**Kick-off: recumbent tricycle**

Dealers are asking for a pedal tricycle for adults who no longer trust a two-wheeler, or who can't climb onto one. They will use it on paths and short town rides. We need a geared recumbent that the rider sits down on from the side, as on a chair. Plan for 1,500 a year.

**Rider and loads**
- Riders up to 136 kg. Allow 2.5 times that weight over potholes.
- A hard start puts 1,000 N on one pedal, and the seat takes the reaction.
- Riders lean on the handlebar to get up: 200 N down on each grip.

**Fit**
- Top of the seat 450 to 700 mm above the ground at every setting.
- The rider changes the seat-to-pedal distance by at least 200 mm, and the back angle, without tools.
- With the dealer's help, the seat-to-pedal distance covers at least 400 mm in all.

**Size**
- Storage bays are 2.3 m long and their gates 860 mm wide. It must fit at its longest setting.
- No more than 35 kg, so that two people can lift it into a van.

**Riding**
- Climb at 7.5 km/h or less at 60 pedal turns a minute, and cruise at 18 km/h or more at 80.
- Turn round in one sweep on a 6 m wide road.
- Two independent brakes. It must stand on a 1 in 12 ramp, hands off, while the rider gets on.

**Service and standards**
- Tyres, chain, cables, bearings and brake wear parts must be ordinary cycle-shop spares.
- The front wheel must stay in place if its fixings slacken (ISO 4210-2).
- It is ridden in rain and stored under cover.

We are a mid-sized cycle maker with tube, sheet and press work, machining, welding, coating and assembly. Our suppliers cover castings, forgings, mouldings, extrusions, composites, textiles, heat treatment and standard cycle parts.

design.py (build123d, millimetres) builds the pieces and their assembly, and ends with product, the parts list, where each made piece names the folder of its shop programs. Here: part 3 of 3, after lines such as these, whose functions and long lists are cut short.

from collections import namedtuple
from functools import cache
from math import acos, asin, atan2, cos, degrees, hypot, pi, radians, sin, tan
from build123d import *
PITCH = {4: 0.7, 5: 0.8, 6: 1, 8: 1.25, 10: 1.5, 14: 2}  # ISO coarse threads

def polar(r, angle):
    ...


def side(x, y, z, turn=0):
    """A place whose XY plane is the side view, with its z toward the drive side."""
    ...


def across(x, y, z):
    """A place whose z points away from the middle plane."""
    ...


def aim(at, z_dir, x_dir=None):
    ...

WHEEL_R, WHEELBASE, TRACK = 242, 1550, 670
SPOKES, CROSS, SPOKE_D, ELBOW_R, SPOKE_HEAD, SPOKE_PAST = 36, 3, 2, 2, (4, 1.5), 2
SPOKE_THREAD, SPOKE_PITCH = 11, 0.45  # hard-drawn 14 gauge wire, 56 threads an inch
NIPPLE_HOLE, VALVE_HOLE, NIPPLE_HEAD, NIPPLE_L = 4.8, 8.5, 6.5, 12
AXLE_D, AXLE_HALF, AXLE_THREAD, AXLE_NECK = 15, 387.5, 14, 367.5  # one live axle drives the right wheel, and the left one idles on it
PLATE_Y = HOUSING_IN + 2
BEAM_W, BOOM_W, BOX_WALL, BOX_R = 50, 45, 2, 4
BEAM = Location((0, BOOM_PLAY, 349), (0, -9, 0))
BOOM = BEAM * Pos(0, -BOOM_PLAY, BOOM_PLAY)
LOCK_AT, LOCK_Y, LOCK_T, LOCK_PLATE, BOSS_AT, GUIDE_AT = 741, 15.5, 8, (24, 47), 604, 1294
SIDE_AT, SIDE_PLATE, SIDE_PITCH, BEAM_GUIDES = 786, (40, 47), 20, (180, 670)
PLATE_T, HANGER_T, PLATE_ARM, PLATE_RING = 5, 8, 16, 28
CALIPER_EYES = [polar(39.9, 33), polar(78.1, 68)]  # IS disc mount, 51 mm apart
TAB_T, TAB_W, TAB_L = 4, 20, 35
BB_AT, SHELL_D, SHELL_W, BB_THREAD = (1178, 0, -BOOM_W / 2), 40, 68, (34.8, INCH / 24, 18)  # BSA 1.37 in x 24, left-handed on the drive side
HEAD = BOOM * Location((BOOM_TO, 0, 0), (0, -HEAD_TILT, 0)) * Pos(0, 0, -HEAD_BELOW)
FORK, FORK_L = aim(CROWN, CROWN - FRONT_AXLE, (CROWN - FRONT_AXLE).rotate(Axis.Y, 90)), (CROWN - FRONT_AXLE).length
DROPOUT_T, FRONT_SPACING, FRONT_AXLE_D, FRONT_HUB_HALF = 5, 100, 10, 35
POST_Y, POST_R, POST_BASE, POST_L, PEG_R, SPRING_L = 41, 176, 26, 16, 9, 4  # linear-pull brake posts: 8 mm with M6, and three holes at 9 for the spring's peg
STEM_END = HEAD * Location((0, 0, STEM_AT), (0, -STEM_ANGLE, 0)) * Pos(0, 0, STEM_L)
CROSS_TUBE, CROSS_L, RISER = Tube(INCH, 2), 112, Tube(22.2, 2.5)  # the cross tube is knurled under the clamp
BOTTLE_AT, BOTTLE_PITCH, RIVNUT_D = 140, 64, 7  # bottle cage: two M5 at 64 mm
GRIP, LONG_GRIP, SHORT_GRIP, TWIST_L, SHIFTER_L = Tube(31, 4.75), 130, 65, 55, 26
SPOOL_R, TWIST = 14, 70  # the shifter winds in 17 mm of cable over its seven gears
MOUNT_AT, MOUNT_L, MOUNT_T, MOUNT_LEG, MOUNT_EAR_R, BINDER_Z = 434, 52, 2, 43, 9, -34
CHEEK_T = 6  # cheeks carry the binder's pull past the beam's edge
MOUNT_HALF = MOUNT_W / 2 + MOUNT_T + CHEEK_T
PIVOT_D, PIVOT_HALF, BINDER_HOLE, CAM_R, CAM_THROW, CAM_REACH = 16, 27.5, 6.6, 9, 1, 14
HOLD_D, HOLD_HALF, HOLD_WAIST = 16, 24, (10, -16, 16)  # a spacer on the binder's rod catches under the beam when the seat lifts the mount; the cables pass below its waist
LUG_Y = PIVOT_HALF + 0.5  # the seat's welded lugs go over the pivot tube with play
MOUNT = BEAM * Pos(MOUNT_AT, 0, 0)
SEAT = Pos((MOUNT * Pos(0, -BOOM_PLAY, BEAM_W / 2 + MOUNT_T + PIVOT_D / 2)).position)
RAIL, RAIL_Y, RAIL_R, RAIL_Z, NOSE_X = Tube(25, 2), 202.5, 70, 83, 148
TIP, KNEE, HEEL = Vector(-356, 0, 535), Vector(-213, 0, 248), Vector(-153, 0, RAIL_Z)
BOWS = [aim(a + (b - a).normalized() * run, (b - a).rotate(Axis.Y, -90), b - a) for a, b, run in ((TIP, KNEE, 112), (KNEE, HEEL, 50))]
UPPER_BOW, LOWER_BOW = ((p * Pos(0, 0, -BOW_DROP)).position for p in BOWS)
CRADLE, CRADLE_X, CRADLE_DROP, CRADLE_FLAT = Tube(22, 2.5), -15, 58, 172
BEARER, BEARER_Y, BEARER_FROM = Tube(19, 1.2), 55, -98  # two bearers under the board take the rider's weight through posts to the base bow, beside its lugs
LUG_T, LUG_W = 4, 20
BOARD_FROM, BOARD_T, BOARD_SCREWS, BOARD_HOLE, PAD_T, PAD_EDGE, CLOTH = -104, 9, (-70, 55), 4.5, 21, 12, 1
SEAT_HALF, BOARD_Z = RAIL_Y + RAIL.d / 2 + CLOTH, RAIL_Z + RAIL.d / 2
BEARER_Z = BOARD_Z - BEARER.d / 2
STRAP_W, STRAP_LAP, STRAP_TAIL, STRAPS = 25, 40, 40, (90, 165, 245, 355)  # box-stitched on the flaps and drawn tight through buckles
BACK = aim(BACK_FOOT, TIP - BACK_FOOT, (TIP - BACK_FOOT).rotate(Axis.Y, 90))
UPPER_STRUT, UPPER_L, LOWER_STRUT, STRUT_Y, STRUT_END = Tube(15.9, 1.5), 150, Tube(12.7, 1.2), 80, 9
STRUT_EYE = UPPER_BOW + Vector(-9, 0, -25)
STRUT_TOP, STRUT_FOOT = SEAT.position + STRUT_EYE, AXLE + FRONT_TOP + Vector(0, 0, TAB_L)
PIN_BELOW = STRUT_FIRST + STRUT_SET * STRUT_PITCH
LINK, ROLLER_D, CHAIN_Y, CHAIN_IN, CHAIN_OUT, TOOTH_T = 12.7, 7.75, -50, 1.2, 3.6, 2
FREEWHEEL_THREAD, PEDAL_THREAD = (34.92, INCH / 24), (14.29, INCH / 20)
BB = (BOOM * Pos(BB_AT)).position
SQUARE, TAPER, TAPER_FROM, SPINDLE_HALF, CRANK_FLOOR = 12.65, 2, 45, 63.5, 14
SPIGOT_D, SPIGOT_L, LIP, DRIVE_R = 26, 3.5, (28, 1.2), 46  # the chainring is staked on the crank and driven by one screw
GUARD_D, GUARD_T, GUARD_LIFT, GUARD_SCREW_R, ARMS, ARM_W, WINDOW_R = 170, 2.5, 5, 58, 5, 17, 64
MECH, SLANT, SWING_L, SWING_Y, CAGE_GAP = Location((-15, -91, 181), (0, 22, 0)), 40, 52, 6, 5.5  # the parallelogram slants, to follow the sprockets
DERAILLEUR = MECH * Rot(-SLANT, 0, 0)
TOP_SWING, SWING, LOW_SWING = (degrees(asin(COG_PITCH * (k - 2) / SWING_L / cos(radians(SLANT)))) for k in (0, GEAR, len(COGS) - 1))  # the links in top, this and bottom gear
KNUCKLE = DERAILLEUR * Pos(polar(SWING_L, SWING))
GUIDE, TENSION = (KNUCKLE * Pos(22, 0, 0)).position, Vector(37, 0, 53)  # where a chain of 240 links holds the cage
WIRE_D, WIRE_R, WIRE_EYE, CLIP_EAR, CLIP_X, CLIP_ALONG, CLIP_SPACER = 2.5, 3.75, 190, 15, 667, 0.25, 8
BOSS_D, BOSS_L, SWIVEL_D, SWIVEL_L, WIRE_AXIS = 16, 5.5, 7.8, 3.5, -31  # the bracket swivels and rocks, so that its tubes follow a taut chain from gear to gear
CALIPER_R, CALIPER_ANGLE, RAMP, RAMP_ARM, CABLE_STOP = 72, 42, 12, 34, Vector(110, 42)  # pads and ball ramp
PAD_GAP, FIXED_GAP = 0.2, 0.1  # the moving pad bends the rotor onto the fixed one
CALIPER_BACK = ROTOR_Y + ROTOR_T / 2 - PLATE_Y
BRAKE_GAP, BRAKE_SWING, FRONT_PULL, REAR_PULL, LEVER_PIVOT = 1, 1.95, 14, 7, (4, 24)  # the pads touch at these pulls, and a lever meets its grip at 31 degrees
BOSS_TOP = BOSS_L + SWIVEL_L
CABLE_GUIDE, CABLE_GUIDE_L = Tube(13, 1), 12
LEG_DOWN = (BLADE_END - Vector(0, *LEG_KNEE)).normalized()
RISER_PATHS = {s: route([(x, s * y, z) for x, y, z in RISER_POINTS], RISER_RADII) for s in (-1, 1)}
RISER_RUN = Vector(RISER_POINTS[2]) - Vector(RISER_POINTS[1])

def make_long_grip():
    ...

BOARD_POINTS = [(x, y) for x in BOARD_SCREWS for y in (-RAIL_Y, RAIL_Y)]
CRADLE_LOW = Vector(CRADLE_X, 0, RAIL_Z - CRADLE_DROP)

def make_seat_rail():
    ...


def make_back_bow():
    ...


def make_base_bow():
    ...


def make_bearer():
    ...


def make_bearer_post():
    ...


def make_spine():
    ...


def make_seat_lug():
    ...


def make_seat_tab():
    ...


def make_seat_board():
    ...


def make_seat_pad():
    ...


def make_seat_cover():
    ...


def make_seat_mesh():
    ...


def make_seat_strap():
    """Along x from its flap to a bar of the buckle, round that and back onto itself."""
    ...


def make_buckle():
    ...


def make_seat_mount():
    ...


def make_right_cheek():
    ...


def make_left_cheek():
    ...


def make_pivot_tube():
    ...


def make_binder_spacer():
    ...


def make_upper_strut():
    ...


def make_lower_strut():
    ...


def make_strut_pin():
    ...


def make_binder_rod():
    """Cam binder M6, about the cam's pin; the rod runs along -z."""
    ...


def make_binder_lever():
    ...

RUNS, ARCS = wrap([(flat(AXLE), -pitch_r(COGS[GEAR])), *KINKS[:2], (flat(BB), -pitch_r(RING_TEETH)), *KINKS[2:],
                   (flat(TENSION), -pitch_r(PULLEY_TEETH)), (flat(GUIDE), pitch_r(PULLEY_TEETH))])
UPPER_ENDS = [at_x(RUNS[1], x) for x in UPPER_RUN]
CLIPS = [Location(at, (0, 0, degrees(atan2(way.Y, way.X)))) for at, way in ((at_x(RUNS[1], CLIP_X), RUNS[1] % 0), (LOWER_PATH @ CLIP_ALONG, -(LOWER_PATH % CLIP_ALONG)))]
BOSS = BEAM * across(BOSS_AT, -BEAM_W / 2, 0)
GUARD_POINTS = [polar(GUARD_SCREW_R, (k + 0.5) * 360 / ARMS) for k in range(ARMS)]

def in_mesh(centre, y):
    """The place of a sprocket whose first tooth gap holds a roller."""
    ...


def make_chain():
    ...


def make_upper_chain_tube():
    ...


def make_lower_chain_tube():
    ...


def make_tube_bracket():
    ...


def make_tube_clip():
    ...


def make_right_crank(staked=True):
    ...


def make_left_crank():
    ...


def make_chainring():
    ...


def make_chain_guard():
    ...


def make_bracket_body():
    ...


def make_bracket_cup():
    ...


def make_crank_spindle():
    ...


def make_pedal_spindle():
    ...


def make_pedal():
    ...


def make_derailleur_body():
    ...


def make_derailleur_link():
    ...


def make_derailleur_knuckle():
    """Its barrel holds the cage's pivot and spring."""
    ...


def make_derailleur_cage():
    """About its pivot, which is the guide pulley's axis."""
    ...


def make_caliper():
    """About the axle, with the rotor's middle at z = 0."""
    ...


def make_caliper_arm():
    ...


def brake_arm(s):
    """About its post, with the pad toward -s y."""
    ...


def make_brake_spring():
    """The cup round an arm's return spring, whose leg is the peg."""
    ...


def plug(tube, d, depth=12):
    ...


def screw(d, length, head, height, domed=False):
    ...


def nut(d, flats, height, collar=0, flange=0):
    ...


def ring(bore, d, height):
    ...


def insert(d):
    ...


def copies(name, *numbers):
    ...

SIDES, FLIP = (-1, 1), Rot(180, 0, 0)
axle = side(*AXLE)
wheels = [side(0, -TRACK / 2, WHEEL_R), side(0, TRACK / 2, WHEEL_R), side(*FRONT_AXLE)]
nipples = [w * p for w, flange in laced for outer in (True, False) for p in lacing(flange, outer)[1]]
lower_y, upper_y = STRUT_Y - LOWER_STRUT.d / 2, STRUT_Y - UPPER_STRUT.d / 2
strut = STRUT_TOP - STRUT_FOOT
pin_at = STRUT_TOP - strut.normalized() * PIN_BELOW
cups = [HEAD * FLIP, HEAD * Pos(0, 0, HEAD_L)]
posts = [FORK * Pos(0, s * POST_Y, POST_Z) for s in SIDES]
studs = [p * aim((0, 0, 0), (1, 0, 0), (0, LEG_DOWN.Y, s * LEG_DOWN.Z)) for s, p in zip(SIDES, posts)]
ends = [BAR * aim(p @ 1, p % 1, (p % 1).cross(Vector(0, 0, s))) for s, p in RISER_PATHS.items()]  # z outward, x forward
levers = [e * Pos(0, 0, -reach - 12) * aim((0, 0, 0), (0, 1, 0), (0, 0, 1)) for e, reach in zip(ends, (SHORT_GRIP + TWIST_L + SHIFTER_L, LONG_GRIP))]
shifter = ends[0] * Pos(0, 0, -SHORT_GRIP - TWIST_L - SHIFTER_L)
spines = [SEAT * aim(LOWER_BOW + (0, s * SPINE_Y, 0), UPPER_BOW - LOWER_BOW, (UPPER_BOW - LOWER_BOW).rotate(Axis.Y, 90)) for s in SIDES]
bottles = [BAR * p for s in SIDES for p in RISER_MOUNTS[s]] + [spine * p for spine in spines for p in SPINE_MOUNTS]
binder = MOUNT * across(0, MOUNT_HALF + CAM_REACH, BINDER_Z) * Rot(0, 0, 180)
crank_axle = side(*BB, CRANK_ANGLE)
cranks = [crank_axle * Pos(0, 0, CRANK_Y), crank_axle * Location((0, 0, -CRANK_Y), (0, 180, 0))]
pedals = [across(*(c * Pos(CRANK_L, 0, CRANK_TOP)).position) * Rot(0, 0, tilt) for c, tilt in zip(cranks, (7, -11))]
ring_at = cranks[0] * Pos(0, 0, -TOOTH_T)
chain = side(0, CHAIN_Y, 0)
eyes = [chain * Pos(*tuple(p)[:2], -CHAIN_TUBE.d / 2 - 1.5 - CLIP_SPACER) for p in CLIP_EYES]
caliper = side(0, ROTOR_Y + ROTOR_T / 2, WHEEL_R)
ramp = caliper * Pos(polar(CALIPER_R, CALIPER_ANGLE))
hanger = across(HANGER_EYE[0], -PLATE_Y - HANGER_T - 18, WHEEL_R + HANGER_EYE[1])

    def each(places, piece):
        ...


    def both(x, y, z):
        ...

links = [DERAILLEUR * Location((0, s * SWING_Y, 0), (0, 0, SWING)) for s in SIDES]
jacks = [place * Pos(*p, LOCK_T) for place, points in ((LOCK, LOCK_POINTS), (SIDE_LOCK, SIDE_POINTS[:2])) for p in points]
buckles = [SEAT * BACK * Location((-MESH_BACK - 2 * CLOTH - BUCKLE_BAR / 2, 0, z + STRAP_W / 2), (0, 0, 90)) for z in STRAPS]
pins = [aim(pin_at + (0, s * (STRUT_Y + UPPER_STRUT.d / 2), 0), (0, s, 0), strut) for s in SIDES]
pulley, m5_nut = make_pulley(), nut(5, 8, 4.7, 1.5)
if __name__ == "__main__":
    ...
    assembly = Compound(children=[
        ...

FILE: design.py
        ends[1] * FLIP * make_long_grip(),  # Long grip-1
        *each(ends, plug(RISER, GRIP.d)),  # Bar plug
        *each(bottles[:4], insert(RIVNUT_D - 0.1)),  # Bottle boss
        *each(bottles[4:], insert(RIVNUT_D)),  # Rivet nut
        *each([p * Pos(0, 0, 1) for p in bottles], screw(5, 8, 9.5, 2.75, True)),  # Bottle screw
        *each([p * Pos(0, 0, POST_BASE) for p in studs], make_brake_spring()),  # Brake spring
        posts[0] * Pos(POST_BASE, 0, 0) * brake_arm(-1),  # Right brake arm-1
        posts[1] * Pos(POST_BASE, 0, 0) * brake_arm(1),  # Left brake arm-1
        *each([p * Location((POST_BASE + POST_L, 0, 0), (0, 90, 0)) for p in posts], screw(6, 10, 10.5, 3.3, True)),  # Brake screw
        caliper * make_caliper(),  # Caliper-1
        ramp * make_caliper_arm(),  # Caliper arm-1

        *each([across(e.X, PLATE_Y + PLATE_T, WHEEL_R + e.Y) for e in CALIPER_EYES], screw(6, 14, 10, 6)),  # Caliper screw

        side(*BB) * make_bracket_body(),  # Bracket cartridge-1
        side(*BB) * make_bracket_cup(),  # Bracket cup-1
        crank_axle * make_crank_spindle(),  # Crank spindle-1
        cranks[0] * make_right_crank(),  # Right crank-1
        cranks[1] * make_left_crank(),  # Left crank-1
        *each([c * Pos(0, 0, CRANK_FLOOR) for c in cranks], screw(8, 18, 20, 7)),  # Crank bolt
        ring_at * make_chainring(),  # Chainring-1
        ring_at * Pos(DRIVE_R, 0, 0) * FLIP * screw(8, 14, 14, 4.4, True),  # Drive screw-1

        cranks[0] * Pos(0, 0, GUARD_LIFT) * make_chain_guard(),  # Chain guard-1
        *each([ring_at * Pos(p) * FLIP for p in GUARD_POINTS], screw(2.9, 9.5, 5.5, 2.4, True)),  # Guard screw
        *each(pedals, make_pedal_spindle()),  # Pedal spindle
        *each(pedals, make_pedal()),  # Pedal
        MECH * make_derailleur_body(),  # Derailleur body-1
        *each(links, make_derailleur_link()),  # Derailleur link
        KNUCKLE * make_derailleur_knuckle(),  # Derailleur knuckle-1
        side(GUIDE.X, CHAIN_Y, GUIDE.Z) * make_derailleur_cage(),  # Derailleur cage-1
        in_mesh(GUIDE, CHAIN_Y) * pulley,  # Guide pulley-1
        in_mesh(TENSION, CHAIN_Y) * pulley,  # Tension pulley-1
        hanger * screw(10, 18 + HANGER_T, 16, 5),  # Hanger bolt-1
        chain * make_chain(),  # Chain-1
        chain * aim(UPPER_ENDS[0], RUNS[1] % 0) * make_upper_chain_tube(),  # Upper chain tube-1
        chain * make_lower_chain_tube(),  # Lower chain tube-1
        *each([chain * p for p in CLIPS], make_tube_clip()),  # Tube clip
        side(0, BOSS.position.Y - BOSS_L - WIRE_D / 2, 0) * make_tube_bracket(),  # Tube bracket-1
        BOSS * Pos(0, 0, BOSS_TOP) * ring(5.3, 15, 1.2),  # Bracket washer-1
        BOSS * Pos(0, 0, BOSS_TOP + 1.2) * screw(5, 10, 9.5, 2.75, True),  # Bracket screw-1
        *each(eyes, ring(4.2, 8, CLIP_SPACER)),  # Clip spacer
        *each([e * Pos(0, 0, -WIRE_D) * FLIP for e in eyes], ring(4.3, 9, 0.8)),  # Clip washer
        *each([e * Pos(0, 0, -WIRE_D - 0.8) * FLIP for e in eyes], screw(4, 20, 7.6, 2.2, True)),  # Clip screw
        *each([e * Pos(0, 0, CLIP_SPACER + 3) for e in eyes], nut(4, 7, 3.2, 1.8)),  # Clip nut

        MOUNT * make_seat_mount(),  # Seat mount-1
        MOUNT * side(0, CHEEK_T - MOUNT_HALF, 0) * make_right_cheek(),  # Right cheek-1
        MOUNT * side(0, MOUNT_HALF, 0) * make_left_cheek(),  # Left cheek-1
        SEAT * Rot(90, 0, 0) * make_pivot_tube(),  # Pivot tube-1
        MOUNT * side(0, 0, BINDER_Z) * make_binder_spacer(),  # Binder spacer-1
        binder * make_binder_rod(),  # Binder rod-1
        binder * make_binder_lever(),  # Binder lever-1
        SEAT * make_seat_rail(),  # Seat rail-1
        *each([SEAT * p for p in BOWS], make_back_bow()),  # Back bow
        SEAT * Pos(CRADLE_X, 0, RAIL_Z) * make_base_bow(),  # Base bow-1
        *each([SEAT * aim((0, s * BEARER_Y, BEARER_Z), (1, 0, 0), (0, 1, 0)) for s in SIDES], make_bearer()),  # Bearer
        *each([SEAT * Pos(CRADLE_LOW + (0, s * BEARER_Y, 0)) for s in SIDES], make_bearer_post()),  # Bearer post
        *each([SEAT * aim(TIP + (0, s * RAIL_Y, 0), TIP - KNEE) for s in SIDES], plug(RAIL, RAIL.d)),  # Rail plug
        *each(spines, make_spine()),  # Spine
        *each([SEAT * aim(CRADLE_LOW + (0, s * (LUG_Y + LUG_T / 2), 0), (0, 1, 0), -CRADLE_LOW) for s in SIDES], make_seat_lug()),  # Seat lug
        *each([SEAT * aim(UPPER_BOW + (0, s * (upper_y - 1 - TAB_T / 2), 0), (0, 1, 0), STRUT_EYE - UPPER_BOW) for s in SIDES], make_seat_tab()),  # Seat tab
        SEAT * across(0, -LUG_Y - LUG_T, 0) * screw(8, 75, 13, 8),  # Pivot screw-1
        SEAT * across(0, LUG_Y + LUG_T, 0) * nut(8, 13, 6.8, 2.4),  # Pivot nut-1
        SEAT * Pos(0, 0, BOARD_Z) * make_seat_board(),  # Seat board-1
        *each([SEAT * Pos(x, y, BOARD_Z + BOARD_T) for x, y in BOARD_POINTS], screw(4.2, 16, 8, 3.5, True)),  # Board screw
        SEAT * Pos(0, 0, BOARD_Z + BOARD_T) * make_seat_pad(),  # Seat pad-1
        SEAT * BACK * make_seat_mesh(),  # Seat mesh-1
        *each([p * Rot(0, turn, 0) for p in buckles for turn in (0, 180)], make_seat_strap()),  # Seat strap
        *each(buckles, make_buckle()),  # Buckle
        SEAT * make_seat_cover(),  # Seat cover-1
        *each([aim(STRUT_TOP + (0, s * STRUT_Y, 0), -strut, strut.rotate(Axis.Y, 90)) for s in SIDES], make_upper_strut()),  # Upper strut
        *each([aim(STRUT_FOOT + (0, s * STRUT_Y, 0), strut, strut.rotate(Axis.Y, 90)) for s in SIDES], make_lower_strut()),  # Lower strut
        *each(pins, make_strut_pin()),  # Strut pin
        *each([aim(STRUT_TOP + (0, s * STRUT_Y, 0), strut) * Pos(0, 0, STRUT_END) for s in SIDES], plug(UPPER_STRUT, UPPER_STRUT.d, 6)),  # Strut cap
        *each([*both(STRUT_FOOT.X, lower_y - 1, STRUT_FOOT.Z), *both(STRUT_TOP.X, upper_y - 1, STRUT_TOP.Z)], ring(5.3, 10, 1)),  # Strut washer
        *each(both(STRUT_FOOT.X, 2 * STRUT_Y - lower_y, STRUT_FOOT.Z), screw(5, 25, 8.5, 5)),  # Lower strut screw
        *each(both(STRUT_TOP.X, 2 * STRUT_Y - upper_y, STRUT_TOP.Z), screw(5, 30, 8.5, 5)),  # Upper strut screw
        *each([p * FLIP for p in (*both(STRUT_FOOT.X, lower_y - 1 - TAB_T, STRUT_FOOT.Z), *both(STRUT_TOP.X, upper_y - 1 - TAB_T, STRUT_TOP.Z))], m5_nut),  # Strut nut
    ])

    def made(material, finish, *names, **more):
        return {n: {"folder": n.lower().replace(" ", "_"), "material": material, "finish": finish, **more} for n in names}

    def unit(bought, finish, material, *names, **more):
        return {n: {"bought": bought, "finish": finish, "material": material, **more} for n in names}

    def thread(male, d, pitch, start, end, at=(0, 0)):
        return {"male": male, "d": d, "pitch": pitch, "from": [*at, start], "to": [*at, end]}

    TUBING, STEEL, ALLOY = "structural steel S355", "mild steel S235", "aluminium 6061-T6"
    GREY, RED, BLACK, DARK = "#555658 paint", "#c8102e paint", "#2e2f31 paint", "#38393b plastic"
    pieces = {
        **made(TUBING, GREY, "Beam", "Rear hoop", "Front hoop", "Right axle tube", "Left axle tube", "Hanger plate", "Caliper plate", "Frame tab", "Lock plate", "Side plate", "Wire boss",
               "Seat mount", "Right cheek", "Left cheek", "Pivot tube", "Drive hub"),
        **made(TUBING, GREY, "Beam guide", folder="cable_guide"),
        **made(TUBING, RED, "Boom", "Head tube", "Crank shell", "Gusset", "Cable guide"),
        **made(TUBING, BLACK, "Steerer", "Dropout", "Brake post", "Cross tube", "Right riser", "Left riser", "Bar brace",
               "Seat rail", "Back bow", "Base bow", "Bearer", "Bearer post", "Spine", "Seat lug", "Seat tab", "Upper strut", "Lower strut"),
        **made(TUBING, GREY, "Stem collar", "Stem ear", "Stem tube", "Bar cradle", "Bar cap"),
        **made(STEEL, GREY, "Free hub"), **made(TUBING, GREY, "Rear flange"),
        **made(STEEL, BLACK, "Front hub"), **made(TUBING, BLACK, "Front flange"),
        **made(STEEL, "zinc steel", "Axle spacer", "Spacer tube", "Hub sleeve", "Sleeve spacer", "Front spacer"),
        **made(TUBING, "zinc steel", "Drive sleeve"),
        **made("alloy steel 42CrMo4", "zinc steel", "Rear axle", "Front axle"),  # from quenched and tempered bar
        **made("stainless steel 420", "stainless steel", "Rotor"),
        **made("steel C45", "blackened steel", "Chainring"),
        **made("aluminium 6063-T6", "#404143 paint", "Rim"),
        **made(ALLOY, GREY, "Stem spacer", "Top cap", "Left crank"),
        **made(ALLOY, GREY, "Right crank", set=True),
        **made(ALLOY, "aluminium", "Binder spacer"),
        **made("stainless steel 304", "stainless steel", "Rear outer spoke", "Rear inner spoke", "Front outer spoke", "Front inner spoke", "Tube bracket", flexible=True),
        **made("HDPE", DARK, "Upper chain tube", "Lower chain tube"),
        **made("ASA", "#555658 plastic", "Chain guard"),
        **made("foam", "#38393b rubber", "Long grip", "Short grip", "Seat pad"),
        **made("fabric", "#48494b fabric", "Seat mesh", "Seat cover", "Seat strap"),
        **made("plywood", "plywood", "Seat board"),
        **{name: {"bought": size} for size, *names in [
            ("BEARING 6202-2RS", "Bearing outer ring", "Bearing inner ring"), ("BEARING 6000-2RS", "Hub bearing outer ring", "Hub bearing inner ring"),
            ("ISO4026 M8x20", "Boom screw"), ("ISO4035 M8", "Boom nut"), ("ISO4762 M8x16", "Index screw"), ("ISO4026 M5x5", "Key screw"),
            ("ISO4762 M8x75", "Pivot screw"), ("ISO7380 M8x14", "Drive screw"),
            ("ISO4762 M6x14", "Caliper screw"), ("ISO4762 M6x35", "Pinch screw"), ("ISO4762 M6x30", "Top screw"), ("ISO7380 M6x10", "Brake screw"),
            ("ISO4762 M5x20", "Bar screw"), ("ISO4762 M5x25", "Lower strut screw"), ("ISO4762 M5x30", "Upper strut screw"),
            ("ISO4762 M5x10", "Rotor screw"), ("ISO7380 M5x10", "Bracket screw"), ("ISO7380 M5x8", "Bottle screw"),
            ("ISO7380 M4x20", "Clip screw"), ("TAPPING 2.9x9.5", "Guard screw"), ("TAPPING 4.2x16", "Board screw"),
            ("ISO7040 M14", "Axle nut"), ("ISO7040 M8", "Pivot nut"), ("ISO7040 M6", "Pinch nut"),
            ("ISO7040 M5", "Strut nut"), ("ISO10511 M4", "Clip nut"), ("ISO7089 M14", "Axle washer"),
            ("ISO7089 M4", "Clip washer"), ("NYLON M5", "Strut washer")] for name in names},
        **unit("serrated flange nut DIN 6923 M10x1", "zinc steel", "steel", "Front nut", threads=[thread(False, FRONT_AXLE_D, 1, 0, 10)]),
        **unit("hooked safety washer for a 10 mm front axle", "zinc steel", "steel", "Hook washer"),
        **unit("swaged unicrown fork blade 28/17 x 2 for a 20 in wheel, mitred", BLACK, TUBING, "Right leg", "Left leg"),
        **unit("braze-on bottle boss M5", BLACK, STEEL, "Bottle boss", threads=[thread(False, 5, PITCH[5], -6, 1)]),
        **unit("large washer ISO 7093 M5", "zinc steel", "steel", "Bracket washer"),
        **unit("rivet nut M5", "zinc steel", "steel", "Rivet nut", threads=[thread(False, 5, PITCH[5], -6, 1)]),
        **unit("star nut 1 1/8 in, M6", "zinc steel", "steel", "Star nut", grams=10, threads=[thread(False, 6, PITCH[6], 0, 10)]),
        **unit("nylon spacer ring 19 x 30 x 6", "white plastic", "PA6", "Pilot ring"),
        **unit("nylon spacer M4 x 8", DARK, "PA6", "Clip spacer"),
        **unit("ladder-lock buckle for 25 mm webbing", DARK, "acetal", "Buckle"),
        **unit("parallel key DIN 6885 A 5x5x50", "steel", "steel C45", "Key"),
        **unit("spoke nipple 14 gauge x 12", "nickel", "brass", "Nipple", threads=[thread(False, SPOKE_D, SPOKE_PITCH, 2 - NIPPLE_L, 2)]),
        **unit("tyre 20 x 1.50 (40-406), 65 psi", "#48494b rubber", "rubber", "Tyre", grams=430),
        **unit("inner tube 20 x 1.50 with car valve", "black rubber", "rubber", "Inner tube", grams=120),
        **unit("rim tape 16-406", "black rubber", "rubber", "Rim tape"),
        **unit("threadless headset 1 1/8 in EC34", BLACK, "steel", "Headset cup", "Crown race", "Top race", grams=30),
        **unit("tube plug 25.4", DARK, "LDPE", "Cross tube plug"),
        **unit("tube end cap 25", DARK, "LDPE", "Rail plug"),
        **unit("tube end cap 15.9", DARK, "LDPE", "Strut cap"),
        **unit("bar end plug 22.2", DARK, "LDPE", "Bar plug"),
        **unit("locking brake lever, 22.2 clamp", BLACK, "aluminium", "Lever bracket", "Lever blade"),
        **unit("7-speed twist shifter with detent, 22.2 clamp", DARK, "PA6", "Shifter", "Twist grip"),
        **unit("linear-pull brake with pads and return springs", BLACK, "aluminium", "Right brake arm", "Left brake arm", "Brake spring"),
        **unit("cable disc caliper IS 160 with ball ramp", BLACK, "aluminium", "Caliper",
               threads=[thread(False, 16, RAMP, 2.4, 13, tuple(polar(CALIPER_R, CALIPER_ANGLE))[:2]), *(thread(False, 6, PITCH[6], CALIPER_BACK, CALIPER_BACK + 9, tuple(e)[:2]) for e in CALIPER_EYES)]),
        **unit("cable disc caliper IS 160 with ball ramp", "zinc steel", "steel", "Caliper arm", threads=[thread(True, 16, RAMP, 2.4, 14)]),
        **unit("bottom bracket BSA 68 x 127, JIS taper", "blackened steel", "steel", "Bracket cartridge", grams=110, threads=[thread(True, *BB_THREAD[:2], 18, SHELL_W / 2)]),
        **unit("bottom bracket BSA 68 x 127, JIS taper", "blackened steel", "steel", "Bracket cup", threads=[thread(True, *BB_THREAD[:2], -SHELL_W / 2, -18)]),
        **unit("bottom bracket BSA 68 x 127, JIS taper", "blackened steel", "steel", "Crank spindle", grams=190, threads=[thread(False, 8, 1, s * SPINDLE_HALF, s * (SPINDLE_HALF - 22)) for s in SIDES]),
        **unit("crank bolt M8x1 x 18", "blackened steel", "steel", "Crank bolt", threads=[thread(True, 8, 1, -18, 0)]),
        **unit("platform pedal 9/16 in", "blackened steel", "steel", "Pedal spindle", threads=[thread(True, *PEDAL_THREAD, -12, 0)]),
        **unit("platform pedal 9/16 in", DARK, "PP", "Pedal"),
        **unit("7-speed freewheel 13-32 with ratchet", "blackened steel", "steel", "Freewheel body", threads=[thread(False, *FREEWHEEL_THREAD, 0, 15)]),
        **unit("7-speed freewheel 13-32 with ratchet", "zinc steel", "steel", "Sprockets", grams=380),
        **unit("long-cage rear derailleur", BLACK, "aluminium", "Derailleur body", "Derailleur link", "Derailleur knuckle", "Derailleur cage"),
        **unit("long-cage rear derailleur", DARK, "acetal", "Guide pulley"),
        **unit("long-cage rear derailleur", "#a83848 plastic", "acetal", "Tension pulley"),
        **unit("derailleur bolt M10x1", "zinc steel", "steel", "Hanger bolt", threads=[thread(True, 10, 1, -18 - HANGER_T, -17)]),
        **unit("roller chain 1/2 x 3/32 in", "steel", "steel", "Chain", grams=750),
        **unit("nylon P-clip 16", DARK, "PA6", "Tube clip"),
        **unit("cam binder M6 x 70, cut to length", "chrome", "steel", "Binder rod", threads=[thread(True, 6, PITCH[6], -CAM_REACH - 2 * MOUNT_HALF, -60)]),
        **unit("cam binder M6 x 70, cut to length", "chrome", "aluminium", "Binder lever"),
        **unit("ball-detent ring pin 5 x 20", "zinc steel", "steel", "Strut pin"),
    }

    def numbered(name, first, last):
        return copies(name, *range(first, last + 1))

    def one(*names):
        return [f"{n}-1" for n in names]

    def pair(*names):
        return [c for n in names for c in copies(n, 1, 2)]

    def spokes_of(w):
        kind, first = ("Front", 1) if w == 2 else ("Rear", SPOKES // 2 * w + 1)
        return [c for lay in ("outer", "inner") for c in numbered(f"{kind} {lay} spoke", first, first + SPOKES // 2 - 1)]

    def shod(w):
        return [*spokes_of(w), *numbered("Nipple", SPOKES * w + 1, SPOKES * (w + 1)), f"Rim-{w + 1}", f"Rim tape-{w + 1}", f"Inner tube-{w + 1}", f"Tyre-{w + 1}"]

    def spot(place, *at):
        return list((place * Pos(*at or (0, 0, 0))).position)

    def way(place, *to):
        return list(Plane(place).from_local_coords(to) - place.position)

    def joint(name, on, moves, place, axis=(0, 0, 1), type="hinge", **more):
        return {"name": name, "type": type, "on": on, "moves": moves, "at": spot(place), "axis": way(place, *axis), **more}

    def joined(how, first, *others):
        return [[first, other, how] for other in others]

    def put(what, start=None, travel=60, **more):
        return {"put": [what] if isinstance(what, str) else what, **({"from": list(start), "travel": travel} if start else {}), **more}

    def fit(names, places, travel=40, z=1):
        """One step a copy, each along the z of its place."""
        return [put(name, way(place, 0, 0, z), travel) for name, place in zip(names, places)]

    def sides(name, travel=60, first=1):
        return [put(f"{name}-{first}", RIGHT, travel), put(f"{name}-{first + 1}", LEFT, travel)]

    def group(name, start, travel, *steps):
        return [{"group": name, "steps": list(steps)}, put("@" + name, start, travel)]

    def lace(w):
        return [put(f"Rim-{w + 1}", RIGHT, 80), *(put(c, in_place="threaded") for c in spokes_of(w)),
                *fit(numbered("Nipple", SPOKES * w + 1, SPOKES * (w + 1)), nipples[SPOKES * w:], 25),
                *(put(f"{name}-{w + 1}", in_place="opened") for name in ("Rim tape", "Inner tube", "Tyre"))]  # stretched or levered over the rim's edge

    def bearing(name, n, start, travel=30):
        return put([f"{name} outer ring-{n}", f"{name} inner ring-{n}"], start, travel)

    RIGHT, LEFT, UP, DOWN, AHEAD, BEHIND = (0, -1, 0), (0, 1, 0), (0, 0, 1), (0, 0, -1), (1, 0, 0), (-1, 0, 0)
    ROLL = (0, 0, -1)  # about +y, for a place in the side view
    head_up, head_down, beam_up, beam_down = way(HEAD, *UP), way(HEAD, *DOWN), way(BEAM, *UP), way(BEAM, *DOWN)
    link_pins = [p * Pos(0, s * SWING_Y, 0) for p in (DERAILLEUR, KNUCKLE) for s in SIDES]

    ramp_turn, twist = 360 * PAD_GAP / RAMP, TWIST / (LOW_SWING - TOP_SWING)
    swing = [TOP_SWING - SWING, LOW_SWING - SWING]
    slide = [-168, BOSS_AT - BOSS_D / 2 - MOUNT_AT - MOUNT_L / 2]  # rearward it ends where the lower bow meets the struts, which varies with their length
    telescope = [STRUT_END + 2.5 - PIN_BELOW, UPPER_L - PIN_BELOW]
    straps = numbered("Seat strap", 1, 2 * len(STRAPS))

    bodies = {
        "frame": one("Beam"),
        "axle": [*one("Rear axle", "Drive sleeve", "Freewheel body", "Rotor", "Key screw", "Sleeve spacer", "Hub sleeve", "Drive hub"), *numbered("Rotor screw", 1, 6), *numbered("Pilot ring", 1, 4),
                 *numbered("Bearing inner ring", 1, 6), *numbered("Axle spacer", 1, 3), *pair("Key", "Spacer tube", "Axle washer", "Axle nut", "Rear flange"), *shod(0)],
        "sprockets": one("Sprockets"),
        "left wheel": ["Free hub-1", *copies("Rear flange", 3, 4), *copies("Bearing outer ring", 5, 6), *shod(1)],
        "front wheel": ["Front hub-1", *pair("Front flange", "Hub bearing outer ring"), *shod(2)],
        "steering": [*one("Steerer", "Right leg", "Left leg", "Crown race", "Top race", "Stem spacer", "Stem collar", "Stem tube", "Bar cradle", "Bar cap", "Pinch screw", "Pinch nut",
                          "Star nut", "Top cap", "Top screw", "Cross tube", "Right riser", "Left riser", "Bar brace", "Shifter", "Short grip", "Long grip", "Front axle"),
                     *pair("Dropout", "Hook washer", "Brake post", "Brake spring", "Brake screw", "Stem ear", "Cross tube plug", "Lever bracket", "Bar plug", "Hub bearing inner ring", "Front spacer", "Front nut"),
                     *(c for n in ("Bar screw", "Bottle boss", "Bottle screw") for c in numbered(n, 1, 4))],
        "right lever": ["Lever blade-1"], "left lever": ["Lever blade-2"], "twist grip": one("Twist grip"),
        "right arm": one("Right brake arm"), "left arm": one("Left brake arm"), "caliper arm": one("Caliper arm"),
        "cranks": [*one("Crank spindle", "Right crank", "Left crank", "Chainring", "Drive screw", "Chain guard"), *pair("Crank bolt", "Pedal spindle"), *numbered("Guard screw", 1, ARMS)],
        "right pedal": ["Pedal-1"], "left pedal": ["Pedal-2"],
        "outer link": ["Derailleur link-1"], "inner link": ["Derailleur link-2"], "knuckle": one("Derailleur knuckle"), "cage": one("Derailleur cage"),
        "guide pulley": one("Guide pulley"), "tension pulley": one("Tension pulley"),
        "mount": one("Seat mount", "Right cheek", "Left cheek", "Pivot tube", "Binder spacer", "Binder rod"), "binder": one("Binder lever"),
        "seat": [*one("Seat rail", "Base bow", "Pivot screw", "Pivot nut", "Seat board", "Seat pad", "Seat mesh", "Seat cover"), *pair("Back bow", "Spine", "Bearer", "Bearer post", "Rail plug", "Seat lug", "Seat tab", "Upper strut screw"),
                 *straps, *numbered("Buckle", 1, len(STRAPS)), *numbered("Board screw", 1, 4), *numbered("Rivet nut", 1, 4), *numbered("Bottle screw", 5, 8), *copies("Strut washer", 3, 4), *copies("Strut nut", 3, 4)],
        "lower struts": pair("Lower strut"), "upper struts": pair("Upper strut", "Strut cap"), "right pin": ["Strut pin-1"], "left pin": ["Strut pin-2"],
    }
    joints = [
        joint("crank", "frame", "cranks", crank_axle, ROLL),
        joint("right pedal", "cranks", "right pedal", pedals[0], ROLL),
        joint("left pedal", "cranks", "left pedal", pedals[1]),
        joint("axle", "frame", "axle", axle, ROLL),
        joint("freewheel", "axle", "sprockets", side(0, CHAIN_Y, WHEEL_R), ROLL, holds_by=one("Sprockets", "Freewheel body")),
        joint("left wheel", "axle", "left wheel", wheels[1], ROLL),
        joint("steer", "frame", "steering", HEAD, range=[-78, 78], holds_by="hand"),  # there is no stop: the cable housings end the swing
        joint("front wheel", "steering", "front wheel", wheels[2], ROLL),
        joint("rear brake", "steering", "right lever", levers[0] * Pos(LEVER_PIVOT), DOWN, range=[0, REAR_PULL], holds_by="hand"),
        joint("front brake", "steering", "left lever", levers[1] * Pos(LEVER_PIVOT), DOWN, range=[0, FRONT_PULL], holds_by="hand"),
        joint("right arm", "steering", "right arm", posts[0] * Pos(POST_BASE, 0, 0), BEHIND, range=[0, BRAKE_SWING]),
        joint("left arm", "steering", "left arm", posts[1] * Pos(POST_BASE, 0, 0), AHEAD, range=[0, BRAKE_SWING]),
        joint("caliper", "frame", "caliper arm", ramp, type="screw", pitch=-RAMP, range=[0, ramp_turn]),
        joint("shift", "steering", "twist grip", shifter, range=[twist * a for a in swing], holds_by=one("Twist grip", "Shifter")),
        joint("outer link", "frame", "outer link", link_pins[0], range=swing),
        joint("inner link", "frame", "inner link", link_pins[1]),
        joint("knuckle", "outer link", "knuckle", link_pins[2]),
        joint("cage", "knuckle", "cage", side(GUIDE.X, CHAIN_Y, GUIDE.Z), ROLL, range=[-25, 70], holds_by="load"),  # its spring swings it back against the chain, which draws it forward in the low gears
        joint("guide pulley", "cage", "guide pulley", side(GUIDE.X, CHAIN_Y, GUIDE.Z), ROLL),
        joint("tension pulley", "cage", "tension pulley", side(TENSION.X, CHAIN_Y, TENSION.Z), ROLL),
        joint("seat slide", "frame", "mount", MOUNT, AHEAD, type="slide", range=slide, after={"binder": 180}, holds_by=one("Seat mount", "Beam")),
        joint("binder", "mount", "binder", binder, AHEAD, range=[0, 180], holds_by=one("Binder lever", "Binder rod")),
        joint("recline", "mount", "seat", SEAT, LEFT),
        joint("struts", "frame", "lower struts", Pos(STRUT_FOOT), LEFT),
        joint("strut length", "lower struts", "upper struts", aim(pin_at, strut), type="slide", range=telescope, comes_out=True,
              after={"right pin": 25, "left pin": 25}, holds_by=one("Strut pin", "Lower strut")),
        *(joint(name, "upper struts", name, place, type="slide", range=[0, 25], comes_out=True) for name, place in zip(("right pin", "left pin"), pins)),
    ]
    # All welds are TIG. Screws without a lock nut or serrated flange are set with threadlocker.
    joins = [
        *joined("weld", "Beam-1", *one("Rear hoop", "Front hoop", "Wire boss", "Lock plate", "Side plate"), *pair("Beam guide")),
        *joined("weld", "Rear hoop-1", *one("Right axle tube", "Left axle tube", "Hanger plate", "Caliper plate"), *copies("Frame tab", 3, 4)),
        *joined("weld", "Front hoop-1", *one("Right axle tube", "Left axle tube", "Hanger plate", "Caliper plate"), *pair("Frame tab")),
        ["Hanger plate-1", "Right axle tube-1", "weld"], ["Caliper plate-1", "Left axle tube-1", "weld"],
        *joined("weld", "Boom-1", *one("Head tube", "Crank shell", "Gusset", "Cable guide")), ["Gusset-1", "Head tube-1", "weld"],
        *joined("weld", "Steerer-1", *one("Right leg", "Left leg")),
        *joined("weld", "Right leg-1", *one("Dropout", "Brake post")), *joined("weld", "Left leg-1", "Dropout-2", "Brake post-2"),
        *joined("weld", "Stem collar-1", "Stem tube-1", *pair("Stem ear")), ["Stem tube-1", "Bar cradle-1", "weld"],
        *joined("weld", "Cross tube-1", *one("Right riser", "Left riser")), *joined("weld", "Bar brace-1", *one("Right riser", "Left riser")),
        *joined("solder", "Right riser-1", *pair("Bottle boss")), *joined("solder", "Left riser-1", *copies("Bottle boss", 3, 4)),  # torch-brazed, so that they fill their holes
        *joined("weld", "Seat mount-1", *one("Pivot tube", "Right cheek", "Left cheek")),
        *joined("weld", "Seat rail-1", "Base bow-1", *pair("Back bow", "Bearer")), *joined("weld", "Base bow-1", *pair("Seat lug", "Bearer post")),
        *([f"Bearer-{n}", f"Bearer post-{n}", "weld"] for n in (1, 2)), *joined("press", "Seat rail-1", *pair("Rail plug")),
        *joined("weld", "Back bow-1", *pair("Spine", "Seat tab")), *joined("weld", "Back bow-2", *pair("Spine")),
        *joined("weld", "Drive hub-1", *pair("Rear flange")),
        *joined("press", "Free hub-1", *copies("Rear flange", 3, 4), *copies("Bearing outer ring", 5, 6)),
        *joined("press", "Front hub-1", *pair("Front flange", "Hub bearing outer ring")),
        *joined("press", "Right axle tube-1", *pair("Bearing outer ring")),
        ["Rear axle-1", "Key-1", "press"], *joined("press", "Spacer tube-1", *pair("Pilot ring")), *joined("press", "Spacer tube-2", *copies("Pilot ring", 3, 4)),
        ["Right crank-1", "Chainring-1", "stake"],
        *joined("press", "Head tube-1", *pair("Headset cup")), *joined("press", "Steerer-1", *one("Crown race", "Star nut")),
        ["Stem collar-1", "Steerer-1", "clamp"], *joined("clamp", "Cross tube-1", *one("Bar cradle", "Bar cap")),
        *joined("press", "Cross tube-1", *pair("Cross tube plug")),
        *joined("clamp", "Right riser-1", *one("Lever bracket", "Shifter")), ["Left riser-1", "Lever bracket-2", "clamp"],
        *joined("press", "Right riser-1", *one("Short grip", "Bar plug")), *joined("press", "Left riser-1", "Long grip-1", "Bar plug-2"),
        *([tube, f"Rivet nut-{2 * k + n}", "crimp"] for k, tube in enumerate(pair("Spine")) for n in (1, 2)),
        ["Upper chain tube-1", "Tube clip-1", "clamp"], ["Lower chain tube-1", "Tube clip-2", "clamp"],
        ["Tube bracket-1", "Wire boss-1", "linked"],
        *([f"Strut cap-{n}", f"Upper strut-{n}", "press"] for n in (1, 2)),
        *joined("sew", "Seat mesh-1", "Seat cover-1", *straps), *([strap, f"Buckle-{n}", "sew"] for n, strap in enumerate(straps[::2], 1)),  # one strap is sewn round its buckle's bar, the other is drawn through
        ["Seat pad-1", "Seat board-1", "glue"],  # the cover is held by its straps and its elastic hem, and comes off
        *([f"Tyre-{n}", f"Rim-{n}", "press"] for n in (1, 2, 3)),  # the air in the tube holds the beads on their seats
    ]
    order = [
        put("Beam-1"), put("Rear hoop-1", way(BEAM, *BEHIND)), put("Front hoop-1", beam_up),
        *(step for hand, plate, out in (("Right", "Hanger", RIGHT), ("Left", "Caliper", LEFT)) for step in (put(f"{plate} plate-1", DOWN), put(f"{hand} axle tube-1", out, 300))),
        *(put(c, UP) for c in numbered("Frame tab", 1, 4)), put("Lock plate-1", beam_down), put("Side plate-1", LEFT), put(pair("Beam guide"), beam_down), put("Wire boss-1", RIGHT),
        bearing("Bearing", 1, LEFT), bearing("Bearing", 3, RIGHT), *(step for n, out in ((1, RIGHT), (2, LEFT)) for step in group(
            f"spacer {n}", out, 240, put(f"Spacer tube-{n}"), put(f"Pilot ring-{2 * n - 1}", -Vector(out), 20), put(f"Pilot ring-{2 * n}", out, 20))),
        bearing("Bearing", 2, RIGHT), bearing("Bearing", 4, LEFT),
        *group("sleeve", DOWN, 200, put("Drive sleeve-1"), put("Rotor-1", LEFT), put(numbered("Rotor screw", 1, 6), LEFT, 20), put(one("Freewheel body", "Sprockets"), RIGHT),
               put("Key-2", LEFT, 100), put("Sleeve spacer-1", RIGHT)),
        put("Rear axle-1", RIGHT, 800), put("Key screw-1", AHEAD, 10),
        put(one("Caliper", "Caliper arm"), way(caliper, *polar(1, 5)), 80), put(pair("Caliper screw"), LEFT, 20),
        *group("derailleur", RIGHT, 60, put([*one("Derailleur body", "Derailleur knuckle", "Derailleur cage", "Guide pulley", "Tension pulley"), *pair("Derailleur link")])), put("Hanger bolt-1", RIGHT, 30),
        *sides("Axle spacer", 100), put("Key-1", AHEAD, 10),
        *group("right wheel", RIGHT, 120, put("Drive hub-1"), put("Rear flange-1", LEFT), put("Rear flange-2", RIGHT), *lace(0)),
        *group("left wheel", LEFT, 120, put("Free hub-1"), put("Rear flange-3", LEFT), put("Rear flange-4", RIGHT),
               bearing("Bearing", 5, RIGHT), put("Hub sleeve-1", LEFT), bearing("Bearing", 6, LEFT), *lace(1)),
        put("Axle spacer-3", LEFT), *sides("Axle washer"), *sides("Axle nut"),
        *group("mount", beam_up, 100, put("Seat mount-1"), put("Pivot tube-1", beam_up), put("Right cheek-1", RIGHT), put("Left cheek-1", LEFT)),
        put("Binder spacer-1", beam_down, 20), put(one("Binder rod", "Binder lever"), LEFT, 90),
        *group("boom", way(BEAM, *AHEAD), 300, put("Boom-1"), put("Head tube-1", way(BEAM, *AHEAD)), put("Crank shell-1", beam_down), put("Gusset-1", head_up), put("Cable guide-1", beam_down)),
        *fit(numbered("Boom screw", 1, 4), jacks, 20), *fit(numbered("Boom nut", 1, 4), jacks, 20), put("Index screw-1", LEFT, 20), *fit(pair("Headset cup"), cups),
        *group("fork", head_down, 300, put("Steerer-1"), put("Right leg-1", RIGHT), put("Left leg-1", LEFT),
               *(put(f"Dropout-{k}", way(FORK, 0, s * LEG_DOWN.Y, LEG_DOWN.Z)) for k, s in enumerate(SIDES, 1)),
               put(pair("Brake post"), way(FORK, *AHEAD)), put("Crown race-1", head_up, 270), put("Star nut-1", head_up)),
        put("Top race-1", head_up, 120), put("Stem spacer-1", head_up, 120),
        *group("stem", head_up, 60, put("Stem collar-1"), put("Stem tube-1", way(STEM_END, *UP)), put("Bar cradle-1", way(STEM_END, *UP)), put(pair("Stem ear"), way(HEAD, *AHEAD))),
        put("Top cap-1", head_up), put("Top screw-1", head_up), put("Pinch screw-1", RIGHT), put("Pinch nut-1", LEFT),
        *group("bar", way(STEM_END, *UP), 60, put("Cross tube-1"), put("Right riser-1", RISER_PATHS[-1] % 0), put("Left riser-1", RISER_PATHS[1] % 0),
               put("Bar brace-1", (RISER_RUN.X, 0, RISER_RUN.Z), 140), *fit(numbered("Bottle boss", 1, 4), bottles, 15), *sides("Cross tube plug")),
        put("Bar cap-1", way(STEM_END, *UP)), put(numbered("Bar screw", 1, 4), way(STEM_END, *UP), 25),
        *(put(copies("Lever bracket", n) + copies("Lever blade", n), way(e, *UP), 180) for n, e in enumerate(ends, 1)),
        put(one("Shifter", "Twist grip"), way(ends[0], *UP), 160), *fit(one("Short grip", "Long grip"), ends, 140), *fit(pair("Bar plug"), ends),
        *group("front wheel", way(FORK, *DOWN), 280, put("Front hub-1"), put("Front flange-1", LEFT), put("Front flange-2", RIGHT),
               bearing("Hub bearing", 1, RIGHT), put("Front axle-1", LEFT, 120), bearing("Hub bearing", 2, LEFT, 60), *sides("Front spacer"), *lace(2)),
        *sides("Hook washer"), *sides("Front nut"),
        put([*one("Right brake arm", "Left brake arm"), *pair("Brake spring")], way(FORK, *AHEAD)), put(pair("Brake screw"), way(FORK, *AHEAD), 20),
        put(one("Bracket cartridge", "Crank spindle"), RIGHT, 110), put("Bracket cup-1", LEFT),
        *group("chainset", RIGHT, 60, put("Right crank-1"), put("Chain guard-1", LEFT), put("Chainring-1", LEFT), put("Drive screw-1", LEFT), put(numbered("Guard screw", 1, ARMS), LEFT, 20)),
        put("Left crank-1", LEFT), *sides("Crank bolt"), put(one("Pedal spindle", "Pedal"), RIGHT), put(["Pedal spindle-2", "Pedal-2"], LEFT),
        *group("chain tubes", RIGHT, 20, put("Tube bracket-1"), *(step for n, name in enumerate(one("Upper chain tube", "Lower chain tube"), 1) for step in (
            put(f"Clip washer-{n}", LEFT), put(f"Clip screw-{n}", LEFT), put(f"Clip spacer-{n}", RIGHT), put(f"Tube clip-{n}", RIGHT), put(f"Clip nut-{n}", RIGHT), put(name, along=f"Tube clip-{n}")))),
        put("Bracket washer-1", RIGHT), put("Bracket screw-1", RIGHT),
        put("Chain-1", in_place="threaded"),
        *group("seat", UP, 100, put("Seat rail-1"), put("Base bow-1", DOWN, 100), put(pair("Bearer post"), UP), put(pair("Bearer"), path=[[-12, 0, 0], [0, 0, 40]]),
               *group("back", way(BACK, *BEHIND), 100, put("Back bow-1"), put(pair("Spine"), LOWER_BOW - UPPER_BOW), put("Back bow-2", LOWER_BOW - UPPER_BOW)),
               put(pair("Seat lug"), -CRADLE_LOW), put(pair("Seat tab"), STRUT_EYE - UPPER_BOW),
               put(pair("Rail plug"), TIP - KNEE, 20), put("Seat board-1", UP), put(numbered("Board screw", 1, 4), UP, 20), put("Seat pad-1", UP),
               {"group": "cover", "steps": [put("Seat mesh-1"), put("Seat cover-1", in_place="tied"), put(straps, way(BACK, *BEHIND), 30)]},
               put(numbered("Buckle", 1, len(STRAPS)), way(BACK, *AHEAD), 30), put("@cover", in_place="tied")),  # sewn on the bench, slipped on, threaded through its buckles and drawn tight
        put("Pivot screw-1", RIGHT, 90), put("Pivot nut-1", LEFT),
        *fit(numbered("Rivet nut", 1, 4), bottles[4:], 15), *fit(numbered("Bottle screw", 1, 8), bottles, 15),
        *sides("Strut washer", 20), *sides("Strut washer", 20, 3),
        *(step for n, out in ((1, RIGHT), (2, LEFT)) for step in group(
            f"strut {n}", out, 10, put(f"Lower strut-{n}"), put(f"Upper strut-{n}", strut, 120), put(f"Strut pin-{n}", out), put(f"Strut cap-{n}", strut))),
        *sides("Lower strut screw", 40), *sides("Upper strut screw", 40), *(put(f"Strut nut-{n}", LEFT if n % 2 else RIGHT, 20) for n in (1, 2, 3, 4)),
    ]

    def housing(*through, d=5, finish="black rubber"):
        return {"d": d, "finish": finish, "through": [[body, list(at), list(heading)] for body, at, heading in through]}

    def from_lever(n):
        return [(body, spot(levers[n], x, 53, 0), way(levers[n], *BEHIND)) for body, x in ((("right lever", "left lever")[n], -3), ("steering", -44))]

    to_noodle = [*from_lever(1), ("steering", (896, 70, 1170), (1, -0.5, -0.35)), ("steering", (1064, 30, 1056), (1, 0, -0.78)),
                 ("steering", (1322, 30, 812), (1, 0, -1.3)), ("steering", (1436, 45, 556), (0.35, 0, -1))]

    def downtube(y):
        """From the bar round the head tube, beside the boom's screws and through the guides under the beam."""
        back, under = way(BEAM, *BEHIND), -(BEAM_W + CABLE_GUIDE.d) / 2
        return [("steering", (1064, 8 * y, 1050 + 6 * y), (1, 0, -0.75)), ("steering", (1322, 14 * y, 819), (1, 0, -1.05)), ("frame", (1427 - 1.5 * y, 16 * y, 650), (0, 0, -1)),
                ("frame", (1385, 10 * y, 552), (-1, 0, -0.45)), ("frame", spot(BOOM, GUIDE_AT + 6, y, -(BOOM_W + CABLE_GUIDE.d) / 2), back),
                ("frame", (1140, y, 480), (-1, 0, -0.2)), ("frame", (891, 14 + y, 452), (-1, 0.1, -0.1)), ("frame", spot(BEAM, LOCK_AT, 30 + y, -32), back),
                *(("frame", spot(BEAM, x, y, z), back) for x, z in ((BEAM_GUIDES[1] + 6, under), (MOUNT_AT, BINDER_Z - HOLD_WAIST[0] / 2 - 3), (BEAM_GUIDES[0] + 6, under)))]

    product = {
        "name": "Delta recumbent tricycle, 7-speed", "yearly": 1500,
        "pieces": pieces, "bodies": bodies, "joins": joins, "joints": joints, "order": order,
        "loops": [{"between": ["inner link", "knuckle"], "at": spot(link_pins[3]), "axis": way(DERAILLEUR, *UP)}, {"between": ["upper struts", "seat"], "at": list(STRUT_TOP), "axis": LEFT}],
        "couples": [
            *({"follows": name, "drive": "crank", "between": one(wheel, "Chainring"), "belt": "Chain-1", "crossed": name == "guide pulley"}
              for name, wheel in (("axle", "Sprockets"), ("guide pulley", "Guide pulley"), ("tension pulley", "Tension pulley"))),
            *({"follows": name, "drive": drive, "ratio": ratio, "cable": True} for name, drive, ratio in (
                ("right arm", "front brake", BRAKE_SWING / FRONT_PULL), ("left arm", "front brake", BRAKE_SWING / FRONT_PULL),
                ("caliper", "rear brake", ramp_turn / REAR_PULL), ("outer link", "shift", 1 / twist)))],
        "stops": [{"joint": name, "at": at, "between": between} for name, at, between in (
            ("front brake", FRONT_PULL, ["Left brake arm-1", "Rim-3"]), ("rear brake", REAR_PULL, one("Caliper arm", "Rotor")),
            ("front brake", 0, ["Lever blade-2", "Lever bracket-2"]), ("rear brake", 0, one("Lever blade", "Lever bracket")),
            ("shift", twist * swing[0], one("Derailleur link", "Derailleur body")), ("shift", twist * swing[1], ["Derailleur link-2", "Derailleur body-1"]),
            ("seat slide", slide[1], one("Right cheek", "Wire boss")), ("strut length", telescope[0], one("Lower strut", "Upper strut screw")))],
        "rolls": {"along": AHEAD, "wheels": [["axle", "Tyre-1"], ["left wheel", "Tyre-2"], ["front wheel", "Tyre-3"]], "driven_by": "axle"},

        "cables": [
            housing(*to_noodle),
            housing(*to_noodle, ("left arm", spot(posts[1], POST_BASE + 10, 0, 104), way(FORK, *RIGHT)), ("right arm", spot(posts[0], POST_BASE + 10, 12, 104), way(FORK, *RIGHT)), d=1.6, finish="steel"),
            housing(*from_lever(0), ("steering", (893, -55, 1178), (1, 0.7, -0.3)), *downtube(2.6), ("frame", spot(caliper, CABLE_STOP.X, CABLE_STOP.Y, 16), (-1, 0, -0.5)),
                    ("caliper arm", spot(ramp, *tuple(polar(RAMP_ARM, -65))[:2], 16), (-1, 0, -0.7))),
            housing(("twist grip", spot(shifter, SPOOL_R, 0, SHIFTER_L + 1), way(shifter, *RIGHT)), ("steering", spot(shifter, SPOOL_R, -16, SHIFTER_L - 4), way(shifter, 0.3, -1, -0.5)),
                    ("steering", spot(shifter, 37, -32, 0), way(shifter, 1, -0.7, -0.8)), ("steering", (880, -85, 1128), (1, 0.7, -0.3)), *downtube(-2.6),
                    ("frame", (-20, -12, 316), (-1, -0.1, -0.2)), ("frame", (-110, -36, 289), (-1, -0.3, -0.7)), ("frame", (-184, -74, 200), DOWN), ("frame", (-110, -97, 156), (1, 0, 0)),
                    ("frame", spot(MECH, -28, -6, -17), way(MECH, 1, 0, 0.5)), ("frame", spot(DERAILLEUR, 12, 18, -13), way(DERAILLEUR, 1, -0.5, 0)),
                    ("outer link", spot(links[0], 45, 0, -9), way(DERAILLEUR, 1, -0.2, 0.1)))],

        "show": [{"move": {"crank": 360, "right pedal": -360, "left pedal": -360}, "seconds": 3, "steady": True},
                 {"move": {"steer": 30}, "seconds": 0.8}, {"move": {"steer": -30}, "seconds": 1.2}, {"move": {"steer": 0, "front brake": FRONT_PULL, "rear brake": REAR_PULL}, "seconds": 1}],
        "seat": "Seat cover-1", "carries": [{"on": ["Seat cover-1"], "newtons": 1335}],
        "spec": {"size": [WHEELBASE + 2 * WHEEL_R, 2 * AXLE_HALF, None], "grams": 31000},
    }
